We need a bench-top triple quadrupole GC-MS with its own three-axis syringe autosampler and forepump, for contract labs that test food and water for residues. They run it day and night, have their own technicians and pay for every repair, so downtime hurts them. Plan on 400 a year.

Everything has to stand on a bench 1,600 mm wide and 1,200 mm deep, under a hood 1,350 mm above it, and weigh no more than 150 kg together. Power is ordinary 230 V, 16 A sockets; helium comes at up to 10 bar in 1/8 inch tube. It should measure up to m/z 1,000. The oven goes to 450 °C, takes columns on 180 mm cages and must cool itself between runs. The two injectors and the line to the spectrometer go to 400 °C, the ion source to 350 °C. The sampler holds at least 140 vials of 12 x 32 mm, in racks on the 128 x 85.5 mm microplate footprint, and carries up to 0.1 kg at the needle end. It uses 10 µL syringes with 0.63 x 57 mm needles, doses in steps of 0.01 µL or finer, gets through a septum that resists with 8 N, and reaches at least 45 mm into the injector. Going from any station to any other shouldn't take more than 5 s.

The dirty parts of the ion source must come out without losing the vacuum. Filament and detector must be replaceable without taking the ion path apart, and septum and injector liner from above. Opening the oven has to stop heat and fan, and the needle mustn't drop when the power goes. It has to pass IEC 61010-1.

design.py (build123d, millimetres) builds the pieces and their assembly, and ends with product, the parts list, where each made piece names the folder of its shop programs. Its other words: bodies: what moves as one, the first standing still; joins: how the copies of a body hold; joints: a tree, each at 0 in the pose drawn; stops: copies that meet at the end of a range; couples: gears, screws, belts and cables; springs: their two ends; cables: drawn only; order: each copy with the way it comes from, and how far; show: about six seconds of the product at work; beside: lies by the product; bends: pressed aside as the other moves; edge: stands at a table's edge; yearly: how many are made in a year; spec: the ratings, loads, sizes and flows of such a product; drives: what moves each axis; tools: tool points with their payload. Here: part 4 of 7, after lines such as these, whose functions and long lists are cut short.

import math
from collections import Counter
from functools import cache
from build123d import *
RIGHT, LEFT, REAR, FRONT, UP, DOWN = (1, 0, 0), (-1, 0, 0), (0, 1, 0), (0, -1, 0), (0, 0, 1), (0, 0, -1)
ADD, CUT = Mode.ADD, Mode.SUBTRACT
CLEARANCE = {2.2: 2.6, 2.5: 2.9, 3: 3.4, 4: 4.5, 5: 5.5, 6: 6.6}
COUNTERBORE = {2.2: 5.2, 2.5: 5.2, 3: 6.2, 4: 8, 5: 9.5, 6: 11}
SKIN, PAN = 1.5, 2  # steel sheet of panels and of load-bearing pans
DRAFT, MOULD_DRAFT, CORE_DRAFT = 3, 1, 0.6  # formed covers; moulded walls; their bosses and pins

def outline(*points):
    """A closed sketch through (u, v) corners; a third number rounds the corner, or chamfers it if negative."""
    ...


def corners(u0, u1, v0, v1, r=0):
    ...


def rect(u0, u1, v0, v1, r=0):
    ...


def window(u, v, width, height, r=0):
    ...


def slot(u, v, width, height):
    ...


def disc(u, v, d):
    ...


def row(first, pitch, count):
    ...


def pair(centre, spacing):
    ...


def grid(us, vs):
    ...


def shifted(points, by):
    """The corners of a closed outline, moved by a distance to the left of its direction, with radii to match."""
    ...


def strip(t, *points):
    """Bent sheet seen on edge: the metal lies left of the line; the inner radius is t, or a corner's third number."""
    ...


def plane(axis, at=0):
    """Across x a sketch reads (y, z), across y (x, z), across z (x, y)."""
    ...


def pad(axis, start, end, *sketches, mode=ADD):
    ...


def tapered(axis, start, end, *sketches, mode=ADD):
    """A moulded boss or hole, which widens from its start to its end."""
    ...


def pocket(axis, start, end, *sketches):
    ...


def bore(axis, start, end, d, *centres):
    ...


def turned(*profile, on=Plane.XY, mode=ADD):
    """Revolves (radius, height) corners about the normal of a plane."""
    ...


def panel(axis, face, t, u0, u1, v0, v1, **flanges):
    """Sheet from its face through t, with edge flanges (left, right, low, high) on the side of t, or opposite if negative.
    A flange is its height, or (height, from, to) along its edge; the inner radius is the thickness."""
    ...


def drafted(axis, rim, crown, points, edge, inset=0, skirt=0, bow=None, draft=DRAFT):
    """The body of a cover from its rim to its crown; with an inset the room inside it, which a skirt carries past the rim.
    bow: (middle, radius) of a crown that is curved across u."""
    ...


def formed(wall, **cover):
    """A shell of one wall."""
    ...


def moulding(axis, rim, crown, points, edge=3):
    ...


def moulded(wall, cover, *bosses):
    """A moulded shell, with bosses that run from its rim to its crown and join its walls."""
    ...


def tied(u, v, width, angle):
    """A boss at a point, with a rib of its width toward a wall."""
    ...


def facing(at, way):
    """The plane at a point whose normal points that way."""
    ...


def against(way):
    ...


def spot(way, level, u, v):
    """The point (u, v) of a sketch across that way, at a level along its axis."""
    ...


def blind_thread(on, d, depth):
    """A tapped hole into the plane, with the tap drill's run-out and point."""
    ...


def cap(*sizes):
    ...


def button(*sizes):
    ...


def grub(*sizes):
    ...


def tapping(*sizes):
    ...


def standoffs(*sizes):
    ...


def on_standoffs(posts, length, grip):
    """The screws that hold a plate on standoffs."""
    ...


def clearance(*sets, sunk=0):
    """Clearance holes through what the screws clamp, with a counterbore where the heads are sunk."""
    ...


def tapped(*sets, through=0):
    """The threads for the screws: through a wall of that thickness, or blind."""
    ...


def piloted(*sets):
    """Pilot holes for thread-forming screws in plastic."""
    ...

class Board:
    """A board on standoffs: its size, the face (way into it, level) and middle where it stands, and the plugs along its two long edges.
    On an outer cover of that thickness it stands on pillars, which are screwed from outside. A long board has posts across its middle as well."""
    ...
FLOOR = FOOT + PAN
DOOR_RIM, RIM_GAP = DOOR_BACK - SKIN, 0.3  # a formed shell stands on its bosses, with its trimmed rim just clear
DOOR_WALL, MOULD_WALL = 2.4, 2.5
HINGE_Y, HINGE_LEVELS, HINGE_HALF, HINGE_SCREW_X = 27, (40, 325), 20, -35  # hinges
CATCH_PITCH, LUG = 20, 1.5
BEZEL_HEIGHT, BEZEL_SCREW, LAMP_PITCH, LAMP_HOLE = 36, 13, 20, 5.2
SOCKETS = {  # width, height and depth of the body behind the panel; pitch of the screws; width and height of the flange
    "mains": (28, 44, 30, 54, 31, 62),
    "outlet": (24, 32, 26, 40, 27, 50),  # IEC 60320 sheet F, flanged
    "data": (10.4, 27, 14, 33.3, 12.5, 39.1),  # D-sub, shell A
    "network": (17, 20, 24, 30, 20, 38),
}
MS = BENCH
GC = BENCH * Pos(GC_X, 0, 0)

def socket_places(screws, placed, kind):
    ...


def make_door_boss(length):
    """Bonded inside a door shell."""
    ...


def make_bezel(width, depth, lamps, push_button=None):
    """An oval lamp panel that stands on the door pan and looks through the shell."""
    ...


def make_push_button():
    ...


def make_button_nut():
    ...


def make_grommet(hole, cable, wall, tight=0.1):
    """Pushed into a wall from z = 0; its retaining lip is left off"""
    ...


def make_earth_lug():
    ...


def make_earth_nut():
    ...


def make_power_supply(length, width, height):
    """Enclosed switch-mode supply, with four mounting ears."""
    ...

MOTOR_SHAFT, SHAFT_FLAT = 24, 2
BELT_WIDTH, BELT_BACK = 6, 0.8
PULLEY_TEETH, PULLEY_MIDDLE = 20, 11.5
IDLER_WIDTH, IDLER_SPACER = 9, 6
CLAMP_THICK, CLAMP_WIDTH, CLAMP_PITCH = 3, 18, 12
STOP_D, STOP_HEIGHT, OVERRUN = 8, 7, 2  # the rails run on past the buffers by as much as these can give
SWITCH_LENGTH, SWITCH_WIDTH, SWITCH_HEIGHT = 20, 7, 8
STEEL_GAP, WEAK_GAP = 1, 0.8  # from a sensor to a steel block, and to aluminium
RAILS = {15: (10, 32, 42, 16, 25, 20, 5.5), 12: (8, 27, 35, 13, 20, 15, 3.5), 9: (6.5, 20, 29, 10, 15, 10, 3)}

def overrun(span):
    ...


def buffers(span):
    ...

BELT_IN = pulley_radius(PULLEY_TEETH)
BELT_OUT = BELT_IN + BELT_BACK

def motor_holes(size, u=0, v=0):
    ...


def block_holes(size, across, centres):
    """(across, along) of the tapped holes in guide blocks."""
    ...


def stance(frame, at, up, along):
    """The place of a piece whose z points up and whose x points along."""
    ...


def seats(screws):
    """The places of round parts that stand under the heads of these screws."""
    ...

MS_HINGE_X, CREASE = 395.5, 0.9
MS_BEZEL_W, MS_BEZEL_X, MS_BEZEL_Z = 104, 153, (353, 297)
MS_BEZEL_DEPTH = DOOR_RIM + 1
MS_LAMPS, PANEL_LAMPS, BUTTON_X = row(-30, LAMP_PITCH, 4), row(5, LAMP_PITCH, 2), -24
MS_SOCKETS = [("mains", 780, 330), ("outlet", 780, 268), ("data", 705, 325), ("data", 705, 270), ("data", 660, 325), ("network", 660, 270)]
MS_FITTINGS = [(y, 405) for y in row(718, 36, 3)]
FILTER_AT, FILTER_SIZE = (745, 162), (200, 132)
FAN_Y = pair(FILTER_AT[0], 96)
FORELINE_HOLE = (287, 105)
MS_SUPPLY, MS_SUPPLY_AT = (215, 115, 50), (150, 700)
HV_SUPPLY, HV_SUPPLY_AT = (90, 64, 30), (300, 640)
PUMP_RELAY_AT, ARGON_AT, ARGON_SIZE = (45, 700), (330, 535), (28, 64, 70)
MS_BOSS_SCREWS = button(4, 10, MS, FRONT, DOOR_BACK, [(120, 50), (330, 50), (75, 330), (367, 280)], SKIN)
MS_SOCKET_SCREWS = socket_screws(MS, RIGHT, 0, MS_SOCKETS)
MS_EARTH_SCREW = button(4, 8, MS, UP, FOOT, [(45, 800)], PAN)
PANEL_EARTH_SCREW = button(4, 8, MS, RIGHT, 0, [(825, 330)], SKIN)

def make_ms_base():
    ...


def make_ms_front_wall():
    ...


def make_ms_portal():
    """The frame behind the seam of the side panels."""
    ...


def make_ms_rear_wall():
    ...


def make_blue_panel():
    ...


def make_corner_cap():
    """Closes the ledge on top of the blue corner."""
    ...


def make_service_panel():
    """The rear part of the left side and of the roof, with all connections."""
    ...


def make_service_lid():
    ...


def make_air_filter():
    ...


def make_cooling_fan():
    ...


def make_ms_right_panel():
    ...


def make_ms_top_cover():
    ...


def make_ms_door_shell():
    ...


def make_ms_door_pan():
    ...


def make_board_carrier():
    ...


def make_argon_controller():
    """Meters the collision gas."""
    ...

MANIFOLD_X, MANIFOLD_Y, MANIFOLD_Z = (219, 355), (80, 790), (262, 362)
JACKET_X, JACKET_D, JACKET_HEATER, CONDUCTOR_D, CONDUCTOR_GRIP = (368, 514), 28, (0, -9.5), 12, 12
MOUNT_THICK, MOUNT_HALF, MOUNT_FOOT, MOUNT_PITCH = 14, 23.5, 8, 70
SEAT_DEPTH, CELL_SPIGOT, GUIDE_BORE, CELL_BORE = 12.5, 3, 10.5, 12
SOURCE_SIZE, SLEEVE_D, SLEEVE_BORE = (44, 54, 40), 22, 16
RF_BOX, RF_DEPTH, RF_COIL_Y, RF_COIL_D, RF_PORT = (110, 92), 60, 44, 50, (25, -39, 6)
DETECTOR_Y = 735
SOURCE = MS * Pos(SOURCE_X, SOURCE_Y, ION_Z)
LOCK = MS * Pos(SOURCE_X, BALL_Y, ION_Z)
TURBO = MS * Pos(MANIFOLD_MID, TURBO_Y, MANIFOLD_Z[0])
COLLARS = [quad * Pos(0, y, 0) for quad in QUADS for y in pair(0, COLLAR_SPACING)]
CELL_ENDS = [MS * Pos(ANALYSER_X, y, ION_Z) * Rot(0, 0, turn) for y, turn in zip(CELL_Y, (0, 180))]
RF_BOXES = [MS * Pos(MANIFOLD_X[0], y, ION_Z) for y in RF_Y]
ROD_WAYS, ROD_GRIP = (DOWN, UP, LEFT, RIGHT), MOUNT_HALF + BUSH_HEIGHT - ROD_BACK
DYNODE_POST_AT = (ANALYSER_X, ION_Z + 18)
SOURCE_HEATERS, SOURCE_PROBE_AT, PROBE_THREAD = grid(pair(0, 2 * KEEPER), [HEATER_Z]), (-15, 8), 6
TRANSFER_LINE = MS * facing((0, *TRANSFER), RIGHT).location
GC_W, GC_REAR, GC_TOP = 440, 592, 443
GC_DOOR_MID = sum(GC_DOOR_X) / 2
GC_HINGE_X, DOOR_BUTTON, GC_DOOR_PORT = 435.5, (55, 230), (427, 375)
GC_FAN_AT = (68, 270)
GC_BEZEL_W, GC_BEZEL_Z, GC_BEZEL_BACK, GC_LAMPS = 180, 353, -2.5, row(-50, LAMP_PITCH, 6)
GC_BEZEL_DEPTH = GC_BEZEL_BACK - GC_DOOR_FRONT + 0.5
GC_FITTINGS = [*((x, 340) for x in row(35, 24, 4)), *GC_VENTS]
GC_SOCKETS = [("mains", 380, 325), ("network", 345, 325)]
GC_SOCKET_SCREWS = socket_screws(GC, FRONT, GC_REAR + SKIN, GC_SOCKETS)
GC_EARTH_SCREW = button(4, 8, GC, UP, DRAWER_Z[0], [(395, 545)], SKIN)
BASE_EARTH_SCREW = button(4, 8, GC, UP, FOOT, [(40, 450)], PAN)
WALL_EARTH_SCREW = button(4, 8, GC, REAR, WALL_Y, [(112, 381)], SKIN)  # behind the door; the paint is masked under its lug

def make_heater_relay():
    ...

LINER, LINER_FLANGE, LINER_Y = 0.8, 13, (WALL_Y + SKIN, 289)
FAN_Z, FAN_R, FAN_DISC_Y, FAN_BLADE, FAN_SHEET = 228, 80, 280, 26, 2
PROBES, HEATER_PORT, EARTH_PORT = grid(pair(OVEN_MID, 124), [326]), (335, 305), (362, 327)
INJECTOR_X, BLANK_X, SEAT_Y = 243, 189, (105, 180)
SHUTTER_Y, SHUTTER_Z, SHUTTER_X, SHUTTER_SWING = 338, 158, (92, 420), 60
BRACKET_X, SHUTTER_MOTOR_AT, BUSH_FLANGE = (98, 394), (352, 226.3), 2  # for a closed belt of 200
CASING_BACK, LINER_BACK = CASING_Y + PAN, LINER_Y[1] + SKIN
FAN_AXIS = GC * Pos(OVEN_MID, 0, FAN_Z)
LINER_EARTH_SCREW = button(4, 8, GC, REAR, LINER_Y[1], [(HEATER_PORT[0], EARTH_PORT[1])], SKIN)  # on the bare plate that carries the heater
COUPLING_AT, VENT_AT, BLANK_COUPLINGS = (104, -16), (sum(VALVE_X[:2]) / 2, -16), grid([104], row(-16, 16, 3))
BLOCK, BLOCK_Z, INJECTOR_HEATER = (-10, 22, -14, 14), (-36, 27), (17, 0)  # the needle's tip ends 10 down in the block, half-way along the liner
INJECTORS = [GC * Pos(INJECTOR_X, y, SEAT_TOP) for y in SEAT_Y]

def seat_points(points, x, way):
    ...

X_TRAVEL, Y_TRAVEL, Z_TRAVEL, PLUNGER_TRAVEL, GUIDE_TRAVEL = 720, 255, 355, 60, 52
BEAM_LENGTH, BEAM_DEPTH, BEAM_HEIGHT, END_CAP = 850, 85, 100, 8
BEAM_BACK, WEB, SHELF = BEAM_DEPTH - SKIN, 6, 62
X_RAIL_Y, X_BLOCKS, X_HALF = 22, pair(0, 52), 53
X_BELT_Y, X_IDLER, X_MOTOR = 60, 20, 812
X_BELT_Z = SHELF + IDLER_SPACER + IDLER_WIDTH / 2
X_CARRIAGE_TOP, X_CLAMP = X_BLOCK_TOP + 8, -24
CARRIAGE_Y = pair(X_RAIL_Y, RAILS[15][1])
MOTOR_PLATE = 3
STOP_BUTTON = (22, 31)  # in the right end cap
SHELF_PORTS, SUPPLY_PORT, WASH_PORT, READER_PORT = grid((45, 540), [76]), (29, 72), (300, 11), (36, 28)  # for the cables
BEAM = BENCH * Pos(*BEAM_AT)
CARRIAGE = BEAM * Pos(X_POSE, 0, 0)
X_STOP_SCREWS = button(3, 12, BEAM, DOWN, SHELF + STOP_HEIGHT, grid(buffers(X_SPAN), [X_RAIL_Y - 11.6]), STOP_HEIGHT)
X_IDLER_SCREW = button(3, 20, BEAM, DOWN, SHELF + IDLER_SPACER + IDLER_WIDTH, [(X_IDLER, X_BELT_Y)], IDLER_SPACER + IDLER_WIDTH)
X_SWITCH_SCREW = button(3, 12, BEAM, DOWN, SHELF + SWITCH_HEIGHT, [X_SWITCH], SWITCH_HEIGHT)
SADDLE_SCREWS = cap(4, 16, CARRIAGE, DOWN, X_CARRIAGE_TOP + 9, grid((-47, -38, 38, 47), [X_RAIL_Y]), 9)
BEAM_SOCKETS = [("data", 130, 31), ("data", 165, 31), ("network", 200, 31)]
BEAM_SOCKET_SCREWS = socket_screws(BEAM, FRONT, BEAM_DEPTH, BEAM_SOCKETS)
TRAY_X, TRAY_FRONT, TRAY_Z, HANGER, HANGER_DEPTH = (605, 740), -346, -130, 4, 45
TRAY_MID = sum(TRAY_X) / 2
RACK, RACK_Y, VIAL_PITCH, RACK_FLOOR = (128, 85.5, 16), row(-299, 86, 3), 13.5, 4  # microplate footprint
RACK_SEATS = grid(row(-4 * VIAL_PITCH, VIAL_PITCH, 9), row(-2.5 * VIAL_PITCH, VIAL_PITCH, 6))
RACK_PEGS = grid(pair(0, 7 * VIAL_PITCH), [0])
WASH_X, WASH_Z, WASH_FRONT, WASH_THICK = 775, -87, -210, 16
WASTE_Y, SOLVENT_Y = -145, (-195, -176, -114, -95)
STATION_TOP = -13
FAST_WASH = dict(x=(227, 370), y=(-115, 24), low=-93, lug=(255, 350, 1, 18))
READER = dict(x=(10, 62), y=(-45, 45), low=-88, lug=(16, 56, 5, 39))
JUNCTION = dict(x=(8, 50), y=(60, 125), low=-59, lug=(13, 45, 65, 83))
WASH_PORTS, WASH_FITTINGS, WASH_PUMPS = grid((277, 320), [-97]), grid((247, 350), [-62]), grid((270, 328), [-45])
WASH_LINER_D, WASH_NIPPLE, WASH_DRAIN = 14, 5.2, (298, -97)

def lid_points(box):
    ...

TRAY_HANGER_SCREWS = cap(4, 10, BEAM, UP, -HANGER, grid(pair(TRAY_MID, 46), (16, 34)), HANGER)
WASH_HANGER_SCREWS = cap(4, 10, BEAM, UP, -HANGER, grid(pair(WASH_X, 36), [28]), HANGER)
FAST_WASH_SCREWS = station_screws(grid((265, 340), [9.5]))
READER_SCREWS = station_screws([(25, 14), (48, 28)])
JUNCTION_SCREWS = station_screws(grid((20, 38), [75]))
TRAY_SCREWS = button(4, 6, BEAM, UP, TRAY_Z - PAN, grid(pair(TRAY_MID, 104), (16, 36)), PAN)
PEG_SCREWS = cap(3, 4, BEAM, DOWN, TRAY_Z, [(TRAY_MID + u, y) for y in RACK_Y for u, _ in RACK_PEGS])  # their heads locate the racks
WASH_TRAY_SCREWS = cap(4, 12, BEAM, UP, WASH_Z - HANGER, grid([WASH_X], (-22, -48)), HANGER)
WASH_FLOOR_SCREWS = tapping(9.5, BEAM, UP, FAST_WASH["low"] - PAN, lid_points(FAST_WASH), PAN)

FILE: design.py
WASH_PUMP_SCREWS = button(3, 6, BEAM, UP, FAST_WASH["low"] - PAN, [(x, y) for x, middle in WASH_PUMPS for y in pair(middle, 24)], PAN)
READER_HEAD_SCREWS = tapping(13, BEAM, UP, READER["low"] - 4, lid_points(READER), 4)


def make_tray_hanger():
    with BuildPart() as part:
        panel("y", 0, HANGER, *TRAY_X, TRAY_Z, 0, left=HANGER_DEPTH, right=HANGER_DEPTH, low=HANGER_DEPTH, high=HANGER_DEPTH)
        clearance(TRAY_HANGER_SCREWS)
        bore("z", TRAY_Z, TRAY_Z + HANGER, 8, *TRAY_HANGER_SCREWS.points)  # for the driver
        tapped(TRAY_SCREWS, through=HANGER)
    return part.part


def make_tray_holder():
    with BuildPart() as part:
        panel("z", TRAY_Z, -PAN, *TRAY_X, TRAY_FRONT, HANGER_DEPTH, left=22, right=22, low=22)
        clearance(TRAY_SCREWS)
        tapped(PEG_SCREWS, through=PAN)
    return part.part


def make_vial_rack():
    with BuildPart() as part:
        pad("z", 0, RACK[2], window(0, 0, *RACK[:2], 4))
        bore("z", RACK_FLOOR, RACK[2], 12, *RACK_SEATS)
        bore("z", 0, 3.2, 5.7, *RACK_PEGS)
    return part.part


def make_vial(d, height, neck):
    """Drawn in one piece with its cap, and without the septum"""
    with BuildPart() as part:
        turned((0, 0), (d / 2, 0, 1), (d / 2, height - 11, 2), (neck / 2 - 1, height - 8), (neck / 2 - 1, height - 6), (neck / 2, height - 6), (neck / 2, height, 0.8),
               (neck / 2 - 3, height), (neck / 2 - 3, height - 9), (d / 2 - 1, height - 12), (d / 2 - 1, 1), (0, 1))
    return part.part


def make_wash_hanger():
    with BuildPart() as part:
        pad("x", *pair(WASH_X, 60), strip(HANGER, (40, 0), (0, 0), (0, WASH_Z), (-60, WASH_Z)))
        clearance(WASH_HANGER_SCREWS, WASH_TRAY_SCREWS)
    return part.part


def make_wash_tray():
    top = WASH_Z + WASH_THICK
    with BuildPart() as part:
        pad("z", WASH_Z, top, rect(*pair(WASH_X, 46), WASH_FRONT, -6, 6))
        bore("z", WASH_Z + RACK_FLOOR, top, 15.5, *grid([WASH_X], SOLVENT_Y))
        bore("z", WASH_Z + RACK_FLOOR, top, 40.5, (WASH_X, WASTE_Y))
        tapped(WASH_TRAY_SCREWS, through=WASH_THICK)
    return part.part


def station_shapes(box):
    """A housing that is open below, and the hollow lug by which it hangs under the beam."""
    return moulding("z", box["low"], STATION_TOP, corners(*box["x"], *box["y"], 8), 3.5), moulding("z", STATION_TOP - MOULD_WALL, 0, corners(*box["lug"], 5))


def station_box(box, screws, port, lid=None, port_d=8):
    housing, lug = station_shapes(box)
    moulded(MOULD_WALL, housing, *(tied(*p, 4.6, angle) for p, angle in zip(lid.points if lid else (), (225, 135, 315, 45))))
    add(drafted(**lug))
    add(drafted(inset=MOULD_WALL, **lug), mode=CUT)
    clearance(screws)
    bore("z", -MOULD_WALL, 0, port_d, port)
    if lid:
        piloted(lid)


WASH_FITTING_PLACES = [Pos(x, FAST_WASH["y"][0], FAST_WASH["low"]) * Rot(90 - MOULD_DRAFT, 0, 0) * Pos(0, z - FAST_WASH["low"], 0) for x, z in WASH_FITTINGS]


def make_fast_wash_housing(ported=True):
    with BuildPart() as part:
        station_box(FAST_WASH, FAST_WASH_SCREWS, WASH_PORT, WASH_FLOOR_SCREWS)
        tapered("z", STATION_TOP - 10, STATION_TOP - MOULD_WALL, *(disc(*p, WASH_LINER_D + 4) for p in WASH_PORTS))
        bore("z", STATION_TOP - 10, STATION_TOP, WASH_LINER_D + 0.2, *WASH_PORTS)
        if ported:
            with Locations(*WASH_FITTING_PLACES):
                Cylinder(4.1, 3 * MOULD_WALL, mode=CUT)
    return part.part


def make_fast_wash_floor():
    (x0, x1), (y0, y1) = FAST_WASH["x"], FAST_WASH["y"]
    with BuildPart() as part:
        pad("z", FAST_WASH["low"] - PAN, FAST_WASH["low"], rect(x0 - 2, x1 + 2, y0 - 6, y1, 6))
        bore("z", FAST_WASH["low"] - PAN, FAST_WASH["low"], 8.2, WASH_DRAIN)
        clearance(WASH_FLOOR_SCREWS, WASH_PUMP_SCREWS)
    return part.part


def make_wash_liner():
    """Solvent wells up in the inner tube, spills over its lower rim into the jacket, and runs to the drain."""
    r = WASH_LINER_D / 2
    with BuildPart() as part:
        turned((1, -58), (2, -58), (2, -50), (3.5, -47), (3.5, -40), (r, -40), (r, 0), (r - 1, 0), (r - 1, -38), (3.5, -38), (3.5, -4), (2.5, -4), (2.5, -46), (1, -49))
        pad("z", -40, -50, disc(WASH_NIPPLE, 0, 3))
        bore("z", -38, -50, 1.4, (WASH_NIPPLE, 0))
    return part.part


def make_wash_fitting():
    with BuildPart() as part:
        turned((1, -8), (4, -8), (4, 0), (7, 0), (7, 5, -1), (3, 5), (3, 10), (1, 10))
    return part.part


def make_wash_pump():
    """Fills its liner from below with what the syringe draws. The solvent and waste bottles, which stand on the floor, are left out"""
    with BuildPart() as part:
        pad("z", 0, 24, window(0, 0, 30, 34, 3))
        pad("z", 24, 52, disc(0, 0, 24))
        pad("y", -17, -25, *(disc(x, 12, 4) for x in pair(0, 12)))
        bore("z", 0, 6, 3, *grid([0], pair(0, 24)))
    return part.part


def make_reader_housing():
    with BuildPart() as part:
        station_box(READER, READER_SCREWS, READER_PORT, READER_HEAD_SCREWS)
    return part.part


def make_barcode_reader():
    low = READER["low"]
    with BuildPart() as part:
        pad("z", low - 13, low, rect(*READER["x"], *READER["y"], 5))
        pad("z", low, low + 30, window(sum(READER["x"]) / 2, 0, 26, 50, 2))
        pocket("y", READER["y"][0], READER["y"][0] + 1, window(READER["x"][1] - 17, low - 6.5, 22, 8, 1.5))  # it scans a vial or rack that is held before it
        clearance(READER_HEAD_SCREWS, sunk=9)
    return part.part


def make_junction_box():
    """Covers the plug of the adapter's lead."""
    with BuildPart() as part:
        station_box(JUNCTION, JUNCTION_SCREWS, SUPPLY_PORT, port_d=10.5)
    return part.part


ADAPTER, ADAPTER_SIZE = GC * Pos(45, 760, 0), (85, 200, 46)


def make_adapter():
    """Lies on the bench behind the chromatograph, beside the stream of the oven's exhaust."""
    with BuildPart() as part:
        pad("z", 0, ADAPTER_SIZE[2], window(0, 0, *ADAPTER_SIZE[:2], 8))
        fillet(part.faces().sort_by(Axis.Z)[-1].edges(), 4)
    return part.part


# ================================================================ sampler: arm and Y axis

ARM_GAP, ARM_LENGTH, ARM_HALF, ARM_Z, ARM_WALL, ARM_ROOF = 3, 376, 32, (103, 157), 4, 8
CEILING = ARM_Z[1] - ARM_ROOF
Y_RAIL_X, Y_BLOCKS = -6, (26.5, 62.5)
Y_SPAN = (Y_BLOCKS[0] - RAILS[12][2] / 2, Y_BLOCKS[1] + RAILS[12][2] / 2 + Y_TRAVEL)
Y_RAIL = overrun(Y_SPAN)
Y_RAIL_HOLES = row(22, 25, 13)
SADDLE_TOP, SADDLE_PLATE = CEILING - RAILS[12][3], 6.5
Y_BELT_X = ARM_HALF - ARM_WALL - IDLER_SPACER - IDLER_WIDTH / 2
Y_BELT_Z = SADDLE_TOP - SADDLE_PLATE - BELT_OUT
Y_IDLER, Y_MOTOR, Y_MOTOR_FACE, Y_CLAMP = 12, 355, 3.5, 68
Y_BRACKET_WIDTH = 2 * (Y_MOTOR - Y_RAIL[1])  # it ends with the rail, so that the buffer alone stops the arm
ROOF_MID = CEILING + ARM_ROOF / 2
BRIDGE = (8, 10)
BRIDGE_Z = ARM_Z[0] + BRIDGE[1] / 2
ARM_PORTS = [(-20, 20), (12, 20)]  # for the cables to the head

ARM = CARRIAGE * Pos(0, -ARM_GAP, 0)

Y_RAIL_SCREWS = cap(3, 8, ARM, UP, CEILING - RAILS[12][6], grid([Y_RAIL_X], Y_RAIL_HOLES[::2]), RAILS[12][6])
Y_STOP_SCREWS = button(3, 12, ARM, UP, CEILING - STOP_HEIGHT, grid([Y_RAIL_X - 10.1], buffers(Y_SPAN)), STOP_HEIGHT)
Y_IDLER_SCREW = button(3, 18, ARM, RIGHT, Y_BELT_X - IDLER_WIDTH / 2, [(Y_IDLER, Y_BELT_Z)], IDLER_SPACER + IDLER_WIDTH)
Y_SWITCH_SCREW = button(3, 12, ARM, UP, CEILING - SWITCH_HEIGHT, [(-24, 48)], SWITCH_HEIGHT)
Y_BRACKET_SCREWS = button(3, 6, ARM, UP, CEILING - PAN, grid([20], pair(Y_MOTOR, 26)), PAN)
Y_MOTOR_SCREWS = button(3, 6, ARM, LEFT, Y_MOTOR_FACE + PAN, motor_holes("NEMA 14", Y_MOTOR, Y_BELT_Z), PAN)
Y_BLOCK_SCREWS = cap(3, 10, ARM, UP, SADDLE_TOP - SADDLE_PLATE, block_holes(12, Y_RAIL_X, Y_BLOCKS), SADDLE_PLATE)
Y_CLAMP_SCREWS = cap(3, 8, ARM, UP, Y_BELT_Z + BELT_IN - CLAMP_THICK, grid(pair(Y_BELT_X, CLAMP_PITCH), [Y_CLAMP]), CLAMP_THICK + BELT_BACK)
ARM_CAP_SCREWS = cap(3, 10, ARM, FRONT, ARM_LENGTH + 3, grid((-20, 8), [ROOF_MID]), 3)
SPINE_SCREWS = cap(4, 12, ARM, REAR, -1.8, grid((-20, 4, 20), [ROOF_MID]), 1.8)
SPINE_LOW_SCREWS = cap(4, 10, ARM, REAR, -1.8, grid((-2, 12), [BRIDGE_Z]), 1.8)
BRIDGE_SCREWS = [button(3, 12, ARM, way, -ARM_HALF * way[0], [(BRIDGE[0] / 2, BRIDGE_Z)], ARM_WALL) for way in (LEFT, RIGHT)]


def arm_section():
    inner, (low, top) = ARM_HALF - ARM_WALL, ARM_Z
    side = [(inner, CEILING, 0.5), (inner, low, 0.5), (ARM_HALF, low, 1.5), (ARM_HALF, top, 4)]
    return outline(*side, *[(-x, z, r) for x, z, r in reversed(side)])


def make_arm():
    with BuildPart() as part:
        pad("y", 0, ARM_LENGTH, arm_section())
        tapped(Y_RAIL_SCREWS, Y_STOP_SCREWS, Y_SWITCH_SCREW, Y_BRACKET_SCREWS, ARM_CAP_SCREWS, SPINE_SCREWS)
        tapped(Y_IDLER_SCREW, through=ARM_WALL)
        bore("x", -ARM_HALF, 0, 7, *Y_IDLER_SCREW.points)  # for the driver
        bore("z", CEILING, ARM_Z[1], 8.5, *ARM_PORTS)
        clearance(*BRIDGE_SCREWS)
    return part.part


def make_arm_bridge():
    """Closes the arm's mouth below, so that the spine is screwed down in two rows."""
    with BuildPart() as part:
        pad("y", 0, BRIDGE[0], window(0, BRIDGE_Z, 2 * (ARM_HALF - ARM_WALL), BRIDGE[1]))
        tapped(SPINE_LOW_SCREWS, through=BRIDGE[0])
        tapped(*BRIDGE_SCREWS)
    return part.part


def make_arm_cap():
    with BuildPart() as part:
        pad("y", ARM_LENGTH, ARM_LENGTH + 7, rect(-ARM_HALF, ARM_HALF, ARM_Z[0], ARM_Z[1] + 0.5, 4))
        fillet(part.faces().sort_by(Axis.Y)[-1].edges(), 1.5)
        pocket("y", ARM_LENGTH, ARM_LENGTH + 4.5, rect(3 - ARM_HALF, ARM_HALF - 3, ARM_Z[0] + 3, CEILING - 2, 2))
        clearance(ARM_CAP_SCREWS, sunk=4)
    return part.part


def make_saddle():
    """Stands on the X carriage, reaches through the beam's slot and carries the Y blocks."""
    (y0, y1), foot, left, right = [y + ARM_GAP for y in CARRIAGE_Y], X_CARRIAGE_TOP + 9, -22, 10
    with BuildPart() as part:
        pad("y", y0, y1, outline((-X_HALF + 1, X_CARRIAGE_TOP), (X_HALF - 1, X_CARRIAGE_TOP), (X_HALF - 1, foot), (right, foot, 6.5),
                                 (right, SADDLE_TOP), (left, SADDLE_TOP), (left, foot, 6.5), (-X_HALF + 1, foot)))
        pad("z", SADDLE_TOP - SADDLE_PLATE, SADDLE_TOP, outline((left, y0), (right, y0), (right, Y_CLAMP - 12, 6.5), (27, Y_CLAMP - 12), (27, Y_SPAN[1] - Y_TRAVEL), (left, Y_SPAN[1] - Y_TRAVEL)))
        clearance(Y_BLOCK_SCREWS, sunk=50)
        tapped(Y_CLAMP_SCREWS, through=SADDLE_PLATE)
        bore("z", X_CARRIAGE_TOP, foot, CLEARANCE[4], *[(x, y + ARM_GAP) for x, y in SADDLE_SCREWS.points])
    return part.part


def make_y_motor_bracket():
    with BuildPart() as part:
        panel("x", Y_MOTOR_FACE, PAN, *pair(Y_MOTOR, Y_BRACKET_WIDTH), ARM_Z[0] + 1, CEILING, high=24)
        bore("x", Y_MOTOR_FACE, Y_MOTOR_FACE + PAN, 22.5, (Y_MOTOR, Y_BELT_Z))
        pocket("z", CEILING - PAN, CEILING, *(slot(*p, CLEARANCE[3], 6) for p in Y_BRACKET_SCREWS.points))  # slots tension the belt
        clearance(Y_MOTOR_SCREWS)
    return part.part


# ================================================================ sampler: head and Z axis

HEAD_DROP, HEAD_HEIGHT, HEAD_DEPTH, HEAD_R, HEAD_CAP = 10, 547, 144, 16, 22
SPINE, SPINE_TOP = 6, HEAD_HEIGHT - HEAD_CAP
WINDOW_TOP, WINDOW_LAP, WINDOW_BACK, GLAZING = 235, 15, -26, 2
BLUE_COVER = dict(axis="y", rim=RIM_GAP, crown=27, points=corners(-27, 27, 140, 510, 10), edge=6)
SPINE_PORT = (-10, 467, 24, 10)  # for the ribbon and two cables
BLUE_LOW, BLUE_WALL = ARM_Z[1] + HEAD_DROP + 1, 2
Z_RAIL_X, Z_BLOCKS = -14, (384.5, 420.5)
Z_SPAN = (Z_BLOCKS[0] - RAILS[12][2] / 2 - Z_TRAVEL, Z_BLOCKS[1] + RAILS[12][2] / 2)
Z_RAIL = overrun(Z_SPAN)
Z_RAIL_HOLES = row(25, 25, 17)
Z_BELT_X, Z_IDLER, Z_MOTOR, Z_CLAMP = 12, 20, 503, 450
Z_BELT_Y = -SPINE - IDLER_SPACER - IDLER_WIDTH / 2
Z_BLOCK_FACE, Z_EAR_LEFT = -SPINE - RAILS[12][3], -7
Z_SWITCH = (Z_EAR_LEFT - WEAK_GAP - SWITCH_LENGTH / 2, Z_RAIL[1] + 11)  # it lies across, clear of the rail, and sees the carriage's ear
SLIDE_BACK, SLIDE_FACE, SLIDE_RIB = Z_BLOCK_FACE - 8, Z_BLOCK_FACE - 13, (6, 11)

HEAD = ARM * Pos(0, 0, -HEAD_DROP)

Z_RAIL_SCREWS = cap(3, 8, HEAD, REAR, -SPINE - RAILS[12][6], grid([Z_RAIL_X], Z_RAIL_HOLES[::2]), RAILS[12][6])
Z_STOP_SCREWS = button(3, 12, HEAD, REAR, -SPINE - STOP_HEIGHT, grid([Z_RAIL_X - 10.1], buffers(Z_SPAN)), STOP_HEIGHT)
Z_IDLER_SCREW = button(3, 20, HEAD, REAR, Z_BELT_Y - IDLER_WIDTH / 2, [(Z_BELT_X, Z_IDLER)], IDLER_SPACER + IDLER_WIDTH)
Z_SWITCH_SCREW = button(3, 12, HEAD, REAR, -SPINE - SWITCH_HEIGHT, [Z_SWITCH], SWITCH_HEIGHT)
Z_POSTS = standoffs(3, 25, HEAD, REAR, -SPINE, [(-14, 478), (-14, 505), (25, 476)])
Z_PLATE_SCREWS = on_standoffs(Z_POSTS, 8, MOTOR_PLATE)
Z_MOTOR_FACE = Z_PLATE_SCREWS.level
Z_MOTOR_SCREWS = button(3, 6, HEAD, FRONT, Z_MOTOR_FACE + MOTOR_PLATE, motor_holes("NEMA 14", Z_BELT_X, Z_MOTOR), MOTOR_PLATE)
Z_BLOCK_SCREWS = cap(3, 16, HEAD, REAR, SLIDE_FACE, block_holes(12, Z_RAIL_X, Z_BLOCKS), 13)
Z_CLAMP_SCREWS = cap(3, 10, HEAD, LEFT, Z_BELT_X - BELT_IN + CLAMP_THICK, grid(pair(Z_BELT_Y, CLAMP_PITCH), [Z_CLAMP]), CLAMP_THICK + BELT_BACK)
WINDOW_SCREWS = [button(3, 10, HEAD, way, -ARM_HALF * way[0], grid([-3.3], (45, 205)), SKIN + GLAZING) for way in (LEFT, RIGHT)]
HEAD_COVER_SCREWS = [button(3, 8, HEAD, way, -ARM_HALF * way[0], grid([-3.3], (310, 495)), SKIN) for way in (LEFT, RIGHT)]
HEAD_CAP_SCREWS = tapping(13, HEAD, FRONT, 0, grid(pair(0, 40), [SPINE_TOP - 5.5]), SPINE)
HEAD_BOARD = Board(44, 200, HEAD, FRONT, 0, 0, 335, (["z motor", "z switch", "slide", "y switch", "y motor", "beam"], []))
BLUE_POSTS = standoffs(3, 25, HEAD, FRONT, 0, grid([0], (215, 480)))
BLUE_COVER_SCREWS = on_standoffs(BLUE_POSTS, 6, BLUE_WALL)


def make_spine():
    wide, narrow, step = ARM_HALF - SKIN, ARM_HALF - SKIN - GLAZING, WINDOW_TOP + WINDOW_LAP + 2
    side = [(narrow, 0), (narrow, step), (wide, step + 8), (wide, SPINE_TOP)]
    arm_holes = [(x, z + HEAD_DROP) for x, z in SPINE_SCREWS.points + SPINE_LOW_SCREWS.points]
    with BuildPart() as part:
        pad("y", -SPINE, 0, outline(*side, *[(-x, z) for x, z in reversed(side)]))
        tapped(Z_RAIL_SCREWS, Z_STOP_SCREWS, Z_IDLER_SCREW, Z_SWITCH_SCREW, Z_POSTS, HEAD_BOARD.posts, BLUE_POSTS, through=SPINE)
        tapped(*WINDOW_SCREWS, *HEAD_COVER_SCREWS)
        clearance(HEAD_CAP_SCREWS)
        bore("y", -SPINE, 0, CLEARANCE[4], *arm_holes)
        bore("y", -SPINE, SPINE_SCREWS.level, COUNTERBORE[4], *arm_holes)
        pocket("y", -SPINE, 0, slot(*SPINE_PORT))
    return part.part


def make_spine_grommet():
    """Its retaining lip is left off"""
    def oval(grow):
        return slot(*SPINE_PORT[:2], *(size + 2 * grow for size in SPINE_PORT[2:]))

    with BuildPart() as part:
        pad("y", -SPINE, 0, oval(0.1))
        pad("y", 0, 1.5, oval(1.5))
        pocket("y", -SPINE, 1.5, oval(-1.5))
    return part.part


def head_wrap(half, depth, r, t):
    return strip(t, (-half, 0), (-half, -depth, r - t), (half, -depth, r - t), (half, 0))


def make_head_cover():
    with BuildPart() as part:
        pad("z", 0, SPINE_TOP, head_wrap(ARM_HALF, HEAD_DEPTH, HEAD_R, SKIN))
        pocket("x", -ARM_HALF, ARM_HALF, rect(-HEAD_DEPTH - 10, WINDOW_BACK, -10, WINDOW_TOP, 3))
        clearance(*WINDOW_SCREWS, *HEAD_COVER_SCREWS)
    return part.part


def make_head_window():
    with BuildPart() as part:
        pad("z", 0, WINDOW_TOP + WINDOW_LAP, head_wrap(ARM_HALF - SKIN, HEAD_DEPTH - SKIN, HEAD_R - SKIN, GLAZING))
        clearance(*WINDOW_SCREWS)
    return part.part


def head_cap_body(inset=0):
    """Its top runs down to the front and the rear."""
    plan = [(-ARM_HALF, -HEAD_DEPTH, HEAD_R), (ARM_HALF, -HEAD_DEPTH, HEAD_R), (ARM_HALF, 0, 5), (-ARM_HALF, 0, 5)]
    side = [(-HEAD_DEPTH - 1, SPINE_TOP - 9), (1, SPINE_TOP - 9), (1, HEAD_HEIGHT + 1, 21), (-HEAD_DEPTH - 1, HEAD_HEIGHT + 1, 12)]
    slope = Solid.extrude(plane("x", -ARM_HALF - 1).from_local_coords(outline(*shifted(side, inset))), (2 * ARM_HALF + 2, 0, 0))
    return drafted(inset=inset, **moulding("z", SPINE_TOP, HEAD_HEIGHT, plan, 4)) & slope


def make_head_cap(with_holes=True):
    with BuildPart() as part:
        tapered("z", SPINE_TOP - 11, HEAD_HEIGHT, rect(-25, 25, -SPINE - 4.5, -SPINE - 0.1, 1))  # tongue
        add(head_cap_body() + Solid.make_box(200, 200, 20).moved(Pos(-100, -100, SPINE_TOP - 20)), mode=Mode.INTERSECT)
        add(head_cap_body() - head_cap_body(MOULD_WALL))
        if with_holes:
            piloted(HEAD_CAP_SCREWS)
    return part.part


def make_blue_cover():
    with BuildPart() as part:
        formed(BLUE_WALL, **BLUE_COVER)
        pocket("z", 0, BLUE_LOW, rect(-30, 30, -1, 30))
        clearance(BLUE_COVER_SCREWS)
    return part.part


def make_z_motor_plate():
    y = (Z_MOTOR_FACE, Z_MOTOR_FACE + MOTOR_PLATE)
    with BuildPart() as part:
        pad("y", *y, rect(-21, 30, 469, Z_MOTOR + 19, 2))
        pocket("y", *y, disc(Z_BELT_X, Z_MOTOR, 22.5), *(slot(*p, CLEARANCE[3], 7) for p in Z_POSTS.points))  # slots tension the belt
        clearance(Z_MOTOR_SCREWS)
    return part.part


def make_z_carriage():
    (left, right), (low, top), ear = pair(Z_RAIL_X, RAILS[12][1]), pair(Z_CLAMP, 20), Z_BELT_X - BELT_OUT
    with BuildPart() as part:
        pad("y", SLIDE_BACK, Z_BLOCK_FACE, outline((left, Z_SPAN[0] + Z_TRAVEL), (right, Z_SPAN[0] + Z_TRAVEL), (right, low, 3.2), (ear, low), (ear, top), (left, top)))
        pad("y", Z_BLOCK_FACE, Z_BELT_Y + 9, rect(Z_EAR_LEFT, ear, low, top))
        clearance(Z_BLOCK_SCREWS)
        tapped(Z_CLAMP_SCREWS)
    return part.part


# ================================================================ sampler: slide, syringe and needle guide

NEEDLE_Y, NEEDLE_TIP, NEEDLE_LENGTH, BARREL_D = -85, 4, 57, 6.6  # the tip rests in its guide, and enters by 50
FLANGE_Z, BUTTON_Z = (156, 159), (166, 172)
HOLDER_HALF, HOLDER_FRONT, LOW_HOLDER, TOP_HOLDER = 20, -93, (77, 92), (147, FLANGE_Z[1] - 0.2)  # the flange stands proud, so that its clamp squeezes it
GUIDE_X, GUIDE_FOOT_Z, GUIDE_ROD_D, GUIDE_ROD_BORE = pair(0, 28), (2, 10), 5, 5.03
GUIDE_FUNNEL, GUIDE_HEAD_D = 6.6, 8
FORK_WIDTH, FORK_SLOT, FORK_Y = 16, 10, (NEEDLE_Y - 3, NEEDLE_Y + 15)  # the touch sensor straddles a guide rod's head
TOUCH_SWITCH = (GUIDE_X[1], NEEDLE_Y + 10)
SPRING_OUTER, SPRING_WIRE = 6.6, 0.4
PLUNGER_BLOCK, LEAD_SCREW_Y, PLUNGER_MOTOR_Z = 184.5, -58, 275
PLUNGER_SPAN = (PLUNGER_BLOCK - RAILS[9][2] / 2, PLUNGER_BLOCK + RAILS[9][2] / 2 + PLUNGER_TRAVEL)
PLUNGER_RAIL = overrun(PLUNGER_SPAN)
PLUNGER_RAIL_HOLES, LEAD_SCREW, LEAD_PITCH, LEAD_STARTS = row(174, 20, 5), 88, 2, 5  # Tr 6 x 10
LEAD_NUT_D, LEAD_NUT_Z, NOSE_Z, NOSE_Y = 10, (193, 204), (164, 176), -72
PLUNGER_FACE = SLIDE_FACE - RAILS[9][3]
SYRINGE_LAMP = (0, -79)
RIBBON_Y, RIBBON_Z, RIBBON_LOOP = (-135, -108), 425, 210  # the two legs of the loop, its moving end, and its foot

PLUNGER_RAIL_SCREWS = cap(3, 8, HEAD, REAR, SLIDE_FACE - RAILS[9][6], grid([0], PLUNGER_RAIL_HOLES), RAILS[9][6])
PLUNGER_STOP_SCREWS = button(3, 12, HEAD, REAR, SLIDE_FACE - STOP_HEIGHT, grid([-8.6], buffers(PLUNGER_SPAN)), STOP_HEIGHT)
PLUNGER_SWITCH_SCREW = button(3, 12, HEAD, REAR, SLIDE_FACE - SWITCH_HEIGHT, [(14.5, PLUNGER_BLOCK - 4)], SWITCH_HEIGHT)
LOW_HOLDER_SCREWS = button(3, 12, HEAD, FRONT, SLIDE_BACK, grid(pair(0, 20), [sum(LOW_HOLDER) / 2]), 5)
TOP_HOLDER_SCREWS = button(3, 12, HEAD, FRONT, SLIDE_BACK, grid(pair(0, 20), [sum(TOP_HOLDER) / 2]), 5)
MOTOR_SHELF_SCREWS = button(3, 12, HEAD, FRONT, SLIDE_BACK, grid(pair(0, 14), [PLUNGER_MOTOR_Z - 3]), 5)
PLUNGER_MOTOR_SCREWS = cap(2.5, 10, HEAD, UP, PLUNGER_MOTOR_Z - 6, motor_holes("NEMA 11", 0, LEAD_SCREW_Y), 6)
PLUNGER_BLOCK_SCREWS = cap(3, 8, HEAD, REAR, PLUNGER_FACE - 5.5, block_holes(9, 0, [PLUNGER_BLOCK]), 5.5)
PLUNGER_SET_SCREW = grub(3, 4, HEAD, DOWN, BUTTON_Z[1] + 4, [(0, NEEDLE_Y)])
FLANGE_CLAMP_SCREWS = cap(3, 8, HEAD, DOWN, FLANGE_Z[1] + PAN, grid(pair(0, 31), [NEEDLE_Y + 4]), PAN)
GUIDE_FOOT_SCREWS = cap(3, 10, HEAD, UP, GUIDE_FOOT_Z[1] - 4.5, grid(GUIDE_X, [NEEDLE_Y]), 4.5)
RIBBON_SCREWS = button(3, 6, HEAD, REAR, SLIDE_FACE - PAN, grid([Z_RAIL_X], (385, 397)), PAN)
TOUCH_SWITCH_SCREW = button(3, 12, HEAD, DOWN, LOW_HOLDER[1] + SWITCH_HEIGHT, [TOUCH_SWITCH], SWITCH_HEIGHT)

def make_slide_plate():
    """A rib on its back keeps the needle in line under the force of piercing."""
    left, low, top = Z_RAIL_X - RAILS[12][1] / 2, LOW_HOLDER[0], Z_SPAN[1]
    with BuildPart() as part:
        pad("y", SLIDE_FACE, SLIDE_BACK, outline((-HOLDER_HALF, low), (HOLDER_HALF, low), (HOLDER_HALF, 320, 10), (3, 360, 10), (3, top, 3), (left, top, 3), (left, 350, 10), (-HOLDER_HALF, 330, 10)))
        pad("y", SLIDE_BACK, SLIDE_BACK + SLIDE_RIB[1], rect(-HOLDER_HALF, SLIDE_RIB[0] - HOLDER_HALF, low, Z_SPAN[0] + Z_TRAVEL - 2))
        clearance(Z_BLOCK_SCREWS, LOW_HOLDER_SCREWS, TOP_HOLDER_SCREWS, MOTOR_SHELF_SCREWS)
        tapped(PLUNGER_RAIL_SCREWS, PLUNGER_STOP_SCREWS, PLUNGER_SWITCH_SCREW, RIBBON_SCREWS, through=5)
    return part.part


def make_ribbon_bracket():
    """Holds the moving end of the ribbon so high that its loop stays in the head."""
    with BuildPart() as part:
        pad("x", *pair(Z_RAIL_X, 13), strip(PAN, (SLIDE_FACE, RIBBON_SCREWS.points[0][1] - 6), (SLIDE_FACE, RIBBON_Z), (RIBBON_Y[1], RIBBON_Z), (RIBBON_Y[1], RIBBON_Z - 20)))
        clearance(RIBBON_SCREWS)
    return part.part


def holder(z, screws):
    """An acetal arm with a slot that takes the barrel from the front."""
    pad("z", *z, outline((-HOLDER_HALF, HOLDER_FRONT, 3), (HOLDER_HALF, HOLDER_FRONT, 3), (HOLDER_HALF, SLIDE_FACE), (-HOLDER_HALF, SLIDE_FACE)))
    pocket("z", *z, slot(0, NEEDLE_Y - 10, BARREL_D + 0.1, BARREL_D + 20.1), window(0, -60, 24, 22, 5))
    tapped(screws)


def make_low_holder():
    with BuildPart() as part:
        holder(LOW_HOLDER, LOW_HOLDER_SCREWS)
        bore("z", *LOW_HOLDER, GUIDE_ROD_BORE, *grid(GUIDE_X, [NEEDLE_Y]))
        tapped(TOUCH_SWITCH_SCREW)
    return part.part


def make_top_holder():
    with BuildPart() as part:
        holder(TOP_HOLDER, TOP_HOLDER_SCREWS)
        pocket("z", *FLANGE_Z, slot(0, NEEDLE_Y - 10, 12.4, 32.4))
        tapped(FLANGE_CLAMP_SCREWS)
    return part.part


def make_flange_clamp():
    with BuildPart() as part:
        pad("z", FLANGE_Z[1], FLANGE_Z[1] + PAN, rect(-HOLDER_HALF, HOLDER_HALF, HOLDER_FRONT, NEEDLE_Y + 10, 2) - slot(0, NEEDLE_Y + 8, 3, 19))
        clearance(FLANGE_CLAMP_SCREWS)
    return part.part


SYRINGE_BORE, BARREL_FOOT = 0.46, NEEDLE_TIP + NEEDLE_LENGTH  # 10 microlitres in 60 of stroke


def make_syringe_barrel():
    r = BARREL_D / 2
    with BuildPart() as part:
        turned((0, NEEDLE_TIP), (0.315, NEEDLE_TIP + 1), (0.315, BARREL_FOOT), (2, BARREL_FOOT), (r, BARREL_FOOT + 5), (r, FLANGE_Z[0]), (6, FLANGE_Z[0]),
               (6, FLANGE_Z[1]), (SYRINGE_BORE / 2, FLANGE_Z[1]), (SYRINGE_BORE / 2, BARREL_FOOT + 8), (0, BARREL_FOOT + 8))
    return part.part


def make_syringe_plunger():
    r = SYRINGE_BORE / 2 - 0.015
    with BuildPart() as part:
        turned((0, BARREL_FOOT + 8.1), (r, BARREL_FOOT + 8.1), (r, BUTTON_Z[0]), (4, BUTTON_Z[0]), (4, BUTTON_Z[1], -0.5), (0, BUTTON_Z[1]))
    return part.part


def button_slot():
    """The plunger's button finds its own line in it, before the set screw clamps it on the lips."""
    return rect(-6.5, 6.5, BUTTON_Z[0], BUTTON_Z[1] + 0.5, 2.1) + rect(-2.2, 2.2, NOSE_Z[0] - 4, BUTTON_Z[0] + 3)


def make_plunger_carriage():
    with BuildPart() as part:
        pad("x", -12.5, 12.5, outline((HOLDER_FRONT, NOSE_Z[0]), (PLUNGER_FACE, NOSE_Z[0]), (PLUNGER_FACE, LEAD_NUT_Z[1]), (NOSE_Y, LEAD_NUT_Z[1]), (NOSE_Y, NOSE_Z[1]), (HOLDER_FRONT, NOSE_Z[1])))
        bore("z", NOSE_Z[0], LEAD_NUT_Z[0], 7, (0, LEAD_SCREW_Y))
        bore("z", *LEAD_NUT_Z, LEAD_NUT_D, (0, LEAD_SCREW_Y))
        pocket("y", HOLDER_FRONT, NEEDLE_Y + 5, button_slot())
        bore("z", BUTTON_Z[1], NOSE_Z[1], 3, *PLUNGER_SET_SCREW.points)
        clearance(PLUNGER_BLOCK_SCREWS, sunk=PLUNGER_BLOCK_SCREWS.level - NOSE_Y)
    return part.part


def make_lead_nut():
    with BuildPart() as part:
        pad("z", *LEAD_NUT_Z, disc(0, LEAD_SCREW_Y, LEAD_NUT_D + 0.08) - disc(0, LEAD_SCREW_Y, 6))
    return part.part


def make_motor_shelf():
    z = (PLUNGER_MOTOR_Z - 6, PLUNGER_MOTOR_Z)
    with BuildPart() as part:
        pad("z", *z, outline((-16, -85, 5), (16, -85, 5), (16, SLIDE_FACE), (-16, SLIDE_FACE)))
        bore("z", *z, 22.2, (0, LEAD_SCREW_Y))
        bore("z", *z, LAMP_HOLE, SYRINGE_LAMP)
        clearance(PLUNGER_MOTOR_SCREWS)
        tapped(MOTOR_SHELF_SCREWS)
    return part.part


def make_needle_rod():
    low, head, r = GUIDE_FOOT_Z[1], LOW_HOLDER[1], GUIDE_ROD_D / 2
    with BuildPart() as part:
        turned((0, low), (r, low, -0.3), (r, head), (GUIDE_HEAD_D / 2, head), (GUIDE_HEAD_D / 2, TOP_HOLDER[0] - GUIDE_TRAVEL, -0.3), (0, TOP_HOLDER[0] - GUIDE_TRAVEL))
        blind_thread(facing((0, 0, low), UP), 3, 6.5)
    return part.part


def make_needle_foot():
    """Its springs hold the vial down while the needle leaves. The clip-on magnet that carries steel-capped vials is an accessory, and left out"""
    with BuildPart() as part:
        pad("z", *GUIDE_FOOT_Z, slot(0, NEEDLE_Y, 40, 14))
        bore("z", *GUIDE_FOOT_Z, 1, (0, NEEDLE_Y))
        turned((0, 0), (GUIDE_FUNNEL / 2, 0), (0, GUIDE_FUNNEL / 2), on=facing((0, NEEDLE_Y, GUIDE_FOOT_Z[1]), DOWN), mode=CUT)  # leads the needle in, and takes the barrel's nose at full stroke
        clearance(GUIDE_FOOT_SCREWS, sunk=4)
    return part.part


def make_touch_sensor():
    """Its beam crosses the slot at half height, 1 over the rod's head: the guide breaks it before the needle leaves the foot, and the rod keeps it broken."""
    x = TOUCH_SWITCH[0]
    with BuildPart() as part:
        pad("z", LOW_HOLDER[1], TOUCH_SWITCH_SCREW.level, rect(*pair(x, FORK_WIDTH), *FORK_Y, 0.5))
        pocket("z", LOW_HOLDER[1], TOUCH_SWITCH_SCREW.level, window(x, NEEDLE_Y, FORK_SLOT, FORK_SLOT))
        clearance(TOUCH_SWITCH_SCREW)
    return part.part


def make_guide_spring():
    with BuildPart() as part:
        pad("z", 0, LOW_HOLDER[0] - GUIDE_FOOT_Z[1], disc(0, 0, SPRING_OUTER) - disc(0, 0, SPRING_OUTER - 2 * SPRING_WIRE))
    return part.part


# ================================================================ places of the drives

X_MOTOR_PLACE = stance(BEAM, (X_MOTOR, X_BELT_Y, SHELF), UP, RIGHT)
Y_MOTOR_PLACE = stance(ARM, (Y_MOTOR_FACE, Y_MOTOR, Y_BELT_Z), RIGHT, DOWN)
Z_MOTOR_PLACE = stance(HEAD, (Z_BELT_X, Z_MOTOR_FACE, Z_MOTOR), REAR, LEFT)
PLUNGER_MOTOR_PLACE = stance(HEAD, (0, LEAD_SCREW_Y, PLUNGER_MOTOR_Z), DOWN, RIGHT)
SHUTTER_MOTOR_PLACE = stance(GC, (BRACKET_X[1], *SHUTTER_MOTOR_AT), RIGHT, REAR)
SHUTTER_BELT_X, SHUTTER_TEETH = BRACKET_X[1] + 7 + PULLEY_MIDDLE, 40
SHUTTER_BELT = Vector(0, SHUTTER_Y - SHUTTER_MOTOR_AT[0], SHUTTER_Z - SHUTTER_MOTOR_AT[1])
PULLEY_PLACES = [
    X_MOTOR_PLACE * Pos(0, 0, X_BELT_Z - SHELF + PULLEY_MIDDLE) * Rot(180, 0, 0),
    Y_MOTOR_PLACE * Pos(0, 0, Y_BELT_X - Y_MOTOR_FACE - PULLEY_MIDDLE),
    Z_MOTOR_PLACE * Pos(0, 0, Z_BELT_Y - Z_MOTOR_FACE - PULLEY_MIDDLE),
    SHUTTER_MOTOR_PLACE * Pos(0, 0, SHUTTER_BELT_X - BRACKET_X[1] - PULLEY_MIDDLE),
]
SHUTTER_PULLEY_PLACE = stance(GC, (SHUTTER_BELT_X - PULLEY_MIDDLE, SHUTTER_Y, SHUTTER_Z), RIGHT, DOWN)
PULLEY_SCREWS = [grub(3, 5, place, LEFT, SHAFT_FLAT + 5, [(0, 3.5)]) for place in PULLEY_PLACES]
SHUTTER_PULLEY_SCREW = grub(3, 5, SHUTTER_PULLEY_PLACE, LEFT, 8, [(0, 3.5)])
IDLER_SEATS = [seat for screw in (X_IDLER_SCREW, Y_IDLER_SCREW, Z_IDLER_SCREW) for seat in seats(screw)]
IDLER_PLACES = [seat * Pos(0, 0, IDLER_SPACER) for seat in IDLER_SEATS]
STOP_PLACES = [seat for screws in (X_STOP_SCREWS, Y_STOP_SCREWS, Z_STOP_SCREWS, PLUNGER_STOP_SCREWS) for seat in seats(screws)]
SWITCH_PLACES = [seats(screw)[0] * Rot(0, 0, turn) for screw, turn in ((X_SWITCH_SCREW, 0), (Y_SWITCH_SCREW, 90), (Z_SWITCH_SCREW, 0), (PLUNGER_SWITCH_SCREW, 90))]
CLAMP_PLACES = [
    stance(CARRIAGE, (X_CLAMP, X_BELT_Y - BELT_IN, X_BELT_Z), REAR, RIGHT),
    stance(ARM, (Y_BELT_X, Y_CLAMP, Y_BELT_Z + BELT_IN), DOWN, REAR),
    stance(HEAD, (Z_BELT_X - BELT_IN, Z_BELT_Y, Z_CLAMP), RIGHT, UP),
]
X_RAIL_PLACE = stance(BEAM, (0, X_RAIL_Y, SHELF), UP, RIGHT)
Y_RAIL_PLACE = stance(ARM, (Y_RAIL_X, 0, CEILING), DOWN, REAR)
Z_RAIL_PLACE = stance(HEAD, (Z_RAIL_X, -SPINE, 0), FRONT, UP)
PLUNGER_RAIL_PLACE = stance(HEAD, (0, SLIDE_FACE, 0), FRONT, UP)
NEEDLE = HEAD * Pos(0, NEEDLE_Y, 0)


# ================================================================ assembly


def on(frame, at, way):
    """The place of a piece whose z points that way."""
    return frame * facing(at, way).location


def copies(shape, places):
    return [place * shape for place in places]


HINGE_PLACES = [frame * Pos(x, HINGE_Y, z) for frame, x in ((MS, MS_HINGE_X), (GC, GC_HINGE_X)) for z in HINGE_LEVELS]
MS_BEZELS = [on(MS, (MS_BEZEL_X, DOOR_RIM, z), FRONT) for z in MS_BEZEL_Z]
GC_BEZEL = on(GC, (GC_DOOR_MID, GC_BEZEL_BACK, GC_BEZEL_Z), FRONT)
LAMP_PLACES = [bezel * Pos(x, 0, depth - MOULD_WALL - 1) for bezel, depth, xs in (
    (MS_BEZELS[0], MS_BEZEL_DEPTH, MS_LAMPS), (MS_BEZELS[1], MS_BEZEL_DEPTH, PANEL_LAMPS), (GC_BEZEL, GC_BEZEL_DEPTH, GC_LAMPS)) for x in xs]
LAMP_PLACES.append(on(HEAD, (*SYRINGE_LAMP, PLUNGER_MOTOR_Z + 1), DOWN))
FITTING_PLACES = [*(on(MS, (0, *p), LEFT) for p in MS_FITTINGS), *(on(GC, (x, GC_REAR, z), REAR) for x, z in GC_FITTINGS)]
SOCKET_SETS = ((MS_SOCKET_SCREWS, MS_SOCKETS), (GC_SOCKET_SCREWS, GC_SOCKETS), (BEAM_SOCKET_SCREWS, BEAM_SOCKETS))
SOCKET_PLACES = {kind: [place for panel_sockets in SOCKET_SETS for place in socket_places(*panel_sockets, kind)] for kind in SOCKETS}
SEAT_PLACES = [on(LOCK, (0, 0, 0), way) for way in (FRONT, REAR)]
STEM = stance(LOCK, (0, 0, 0), LEFT, UP)
DYNODE_POST = on(MS, (DYNODE_POST_AT[0], DETECTOR_Y, DYNODE_POST_AT[1]), FRONT)
COIL_PLACES = [on(box, (-SKIN, RF_COIL_Y, 0), LEFT) for box in RF_BOXES]
CELL = on(CELL_ENDS[0], (0, MOUNT_THICK / 2 - CELL_SPIGOT, 0), REAR)
BUSH_PLACES = [on(collar, Vector(way) * -MOUNT_HALF, against(way)) for collar in COLLARS for way in ROD_WAYS]
FORELINE = on(TURBO, (0, 77, FORELINE_HOLE[1] - MANIFOLD_Z[0]), REAR)
FAN_DISC = on(FAN_AXIS, (0, FAN_DISC_Y, 0), FRONT)
EARTH_PLACES = [seats(stud)[0] * Rot(180, 0, turn) for stud, turn in (
    (MS_EARTH_SCREW, 90), (GC_EARTH_SCREW, 90), (PANEL_EARTH_SCREW, 90), (BASE_EARTH_SCREW, 90), (WALL_EARTH_SCREW, 180), (LINER_EARTH_SCREW, 0))]
STOP_BUTTON_PLACE = on(BEAM, (BEAM_LENGTH, *STOP_BUTTON), RIGHT)
HEATER_PLACES = [*(on(SOURCE, (SOURCE_SIZE[0] / 2, *p), LEFT) for p in SOURCE_HEATERS), TRANSFER_LINE * Pos(*JACKET_HEATER, JACKET_X[0]), *(on(i, (*INJECTOR_HEATER, BLOCK_Z[1]), DOWN) for i in INJECTORS)]
COUPLINGS = seat_points([COUPLING_AT, VENT_AT], INJECTOR_X, 1) + seat_points(BLANK_COUPLINGS, BLANK_X, -1)
RACKS = [BEAM * Pos(TRAY_MID, y, TRAY_Z) for y in RACK_Y]
SAMPLE_SEATS = RACK_SEATS[:6]
SHUTTER_BELT_PLACE = stance(GC, (SHUTTER_BELT_X, *SHUTTER_MOTOR_AT), RIGHT, SHUTTER_BELT)

if __name__ == "__main__":
    assembly = Compound(children=[
        MS * make_ms_base(),  # Spectrometer base-1
        MS * make_ms_front_wall(),  # Spectrometer front wall-1
        MS * make_ms_portal(),  # Portal frame-1
        MS * make_ms_rear_wall(),  # Spectrometer rear wall-1
        MS * make_blue_panel(),  # Blue panel-1
        MS * make_corner_cap(),  # Corner cap-1
        MS * make_service_panel(),  # Service panel-1
        MS * make_service_lid(),  # Service lid-1
        MS * make_air_filter(),  # Filter grille-1
        MS * make_ms_right_panel(),  # Spectrometer right panel-1
        MS * make_ms_top_cover(),  # Spectrometer top cover-1
        MS * make_ms_door_shell(),  # Spectrometer door shell-1
        MS * make_ms_door_pan(),  # Spectrometer door pan-1
        MS * make_board_carrier(),  # Board carrier-1
        MS_BEZELS[0] * make_bezel(MS_BEZEL_W, MS_BEZEL_DEPTH, MS_LAMPS),  # Status bezel-1
        MS_BEZELS[1] * make_bezel(MS_BEZEL_W, MS_BEZEL_DEPTH, PANEL_LAMPS, BUTTON_X),  # Evacuate bezel-1
        MS_BEZELS[1] * Pos(BUTTON_X, 0, MS_BEZEL_DEPTH) * make_push_button(),  # Evacuate button-1
        *copies(make_button_nut(), [place * Pos(0, 0, -MOULD_WALL - 3) for place in (MS_BEZELS[1] * Pos(BUTTON_X, 0, MS_BEZEL_DEPTH), STOP_BUTTON_PLACE)]),  # Button nut
        *copies(make_earth_lug(), EARTH_PLACES[:-1]),  # Earth lug
        EARTH_PLACES[-1] * make_earth_lug(),  # Oven earth lug-1
        *copies(make_earth_nut(), [place * Pos(0, 0, LUG) for place in EARTH_PLACES]),  # Earth nut
        *copies(make_grommet(RF_PORT[2], 2, SKIN), [on(box, (-RF_DEPTH - 2 * SKIN, *RF_PORT[:2]), LEFT) for box in RF_BOXES]),  # Grommet
        on(GC, (HEATER_PORT[0], CASING_BACK, HEATER_PORT[1]), REAR) * make_grommet(9, 5, PAN),  # Heater grommet-1
        on(GC, spot(REAR, CASING_BACK, *EARTH_PORT), REAR) * make_grommet(6, 3, PAN),  # Earth grommet-1
        *copies(make_grommet(10, 6, WEB), [BEAM * Pos(*port, SHELF) for port in SHELF_PORTS]),  # Port grommet
        HEAD * make_spine_grommet(),  # Spine grommet-1
        on(GC, (HEATER_PORT[0], LINER_Y[1], HEATER_PORT[1]), FRONT) * make_grommet(7, 5, SKIN, -0.1),  # Heater bush-1
        *copies(make_grommet(6, 3, WEB), [BEAM * Pos(*port, WEB) for port in (WASH_PORT, READER_PORT)]),  # Station grommet
        *copies(make_grommet(8.5, 6.5, ARM_ROOF), [on(ARM, (*port, CEILING), DOWN) for port in ARM_PORTS]),  # Arm grommet
        MS * Pos(*MS_SUPPLY_AT, FLOOR) * Rot(0, 0, 90) * make_power_supply(*MS_SUPPLY),  # Spectrometer supply-1
        MS * Pos(*HV_SUPPLY_AT, FLOOR) * make_power_supply(*HV_SUPPLY),  # High-voltage supply-1
        MS * Pos(*PUMP_RELAY_AT, FLOOR) * make_heater_relay(),  # Pump relay-1
        MS * make_argon_controller(),  # Argon controller-1
        *copies(make_cooling_fan(), [*(on(MS, (SKIN, y, FILTER_AT[1]), RIGHT) for y in FAN_Y), on(GC, spot(FRONT, GC_REAR - SKIN, *GC_FAN_AT), FRONT)]),  # Cooling fan
        *copies(make_door_boss(DOOR_RIM - DOOR_WALL), [on(MS, (x, DOOR_RIM, z), FRONT) for x, z in MS_BOSS_SCREWS.points]),  # Short door boss
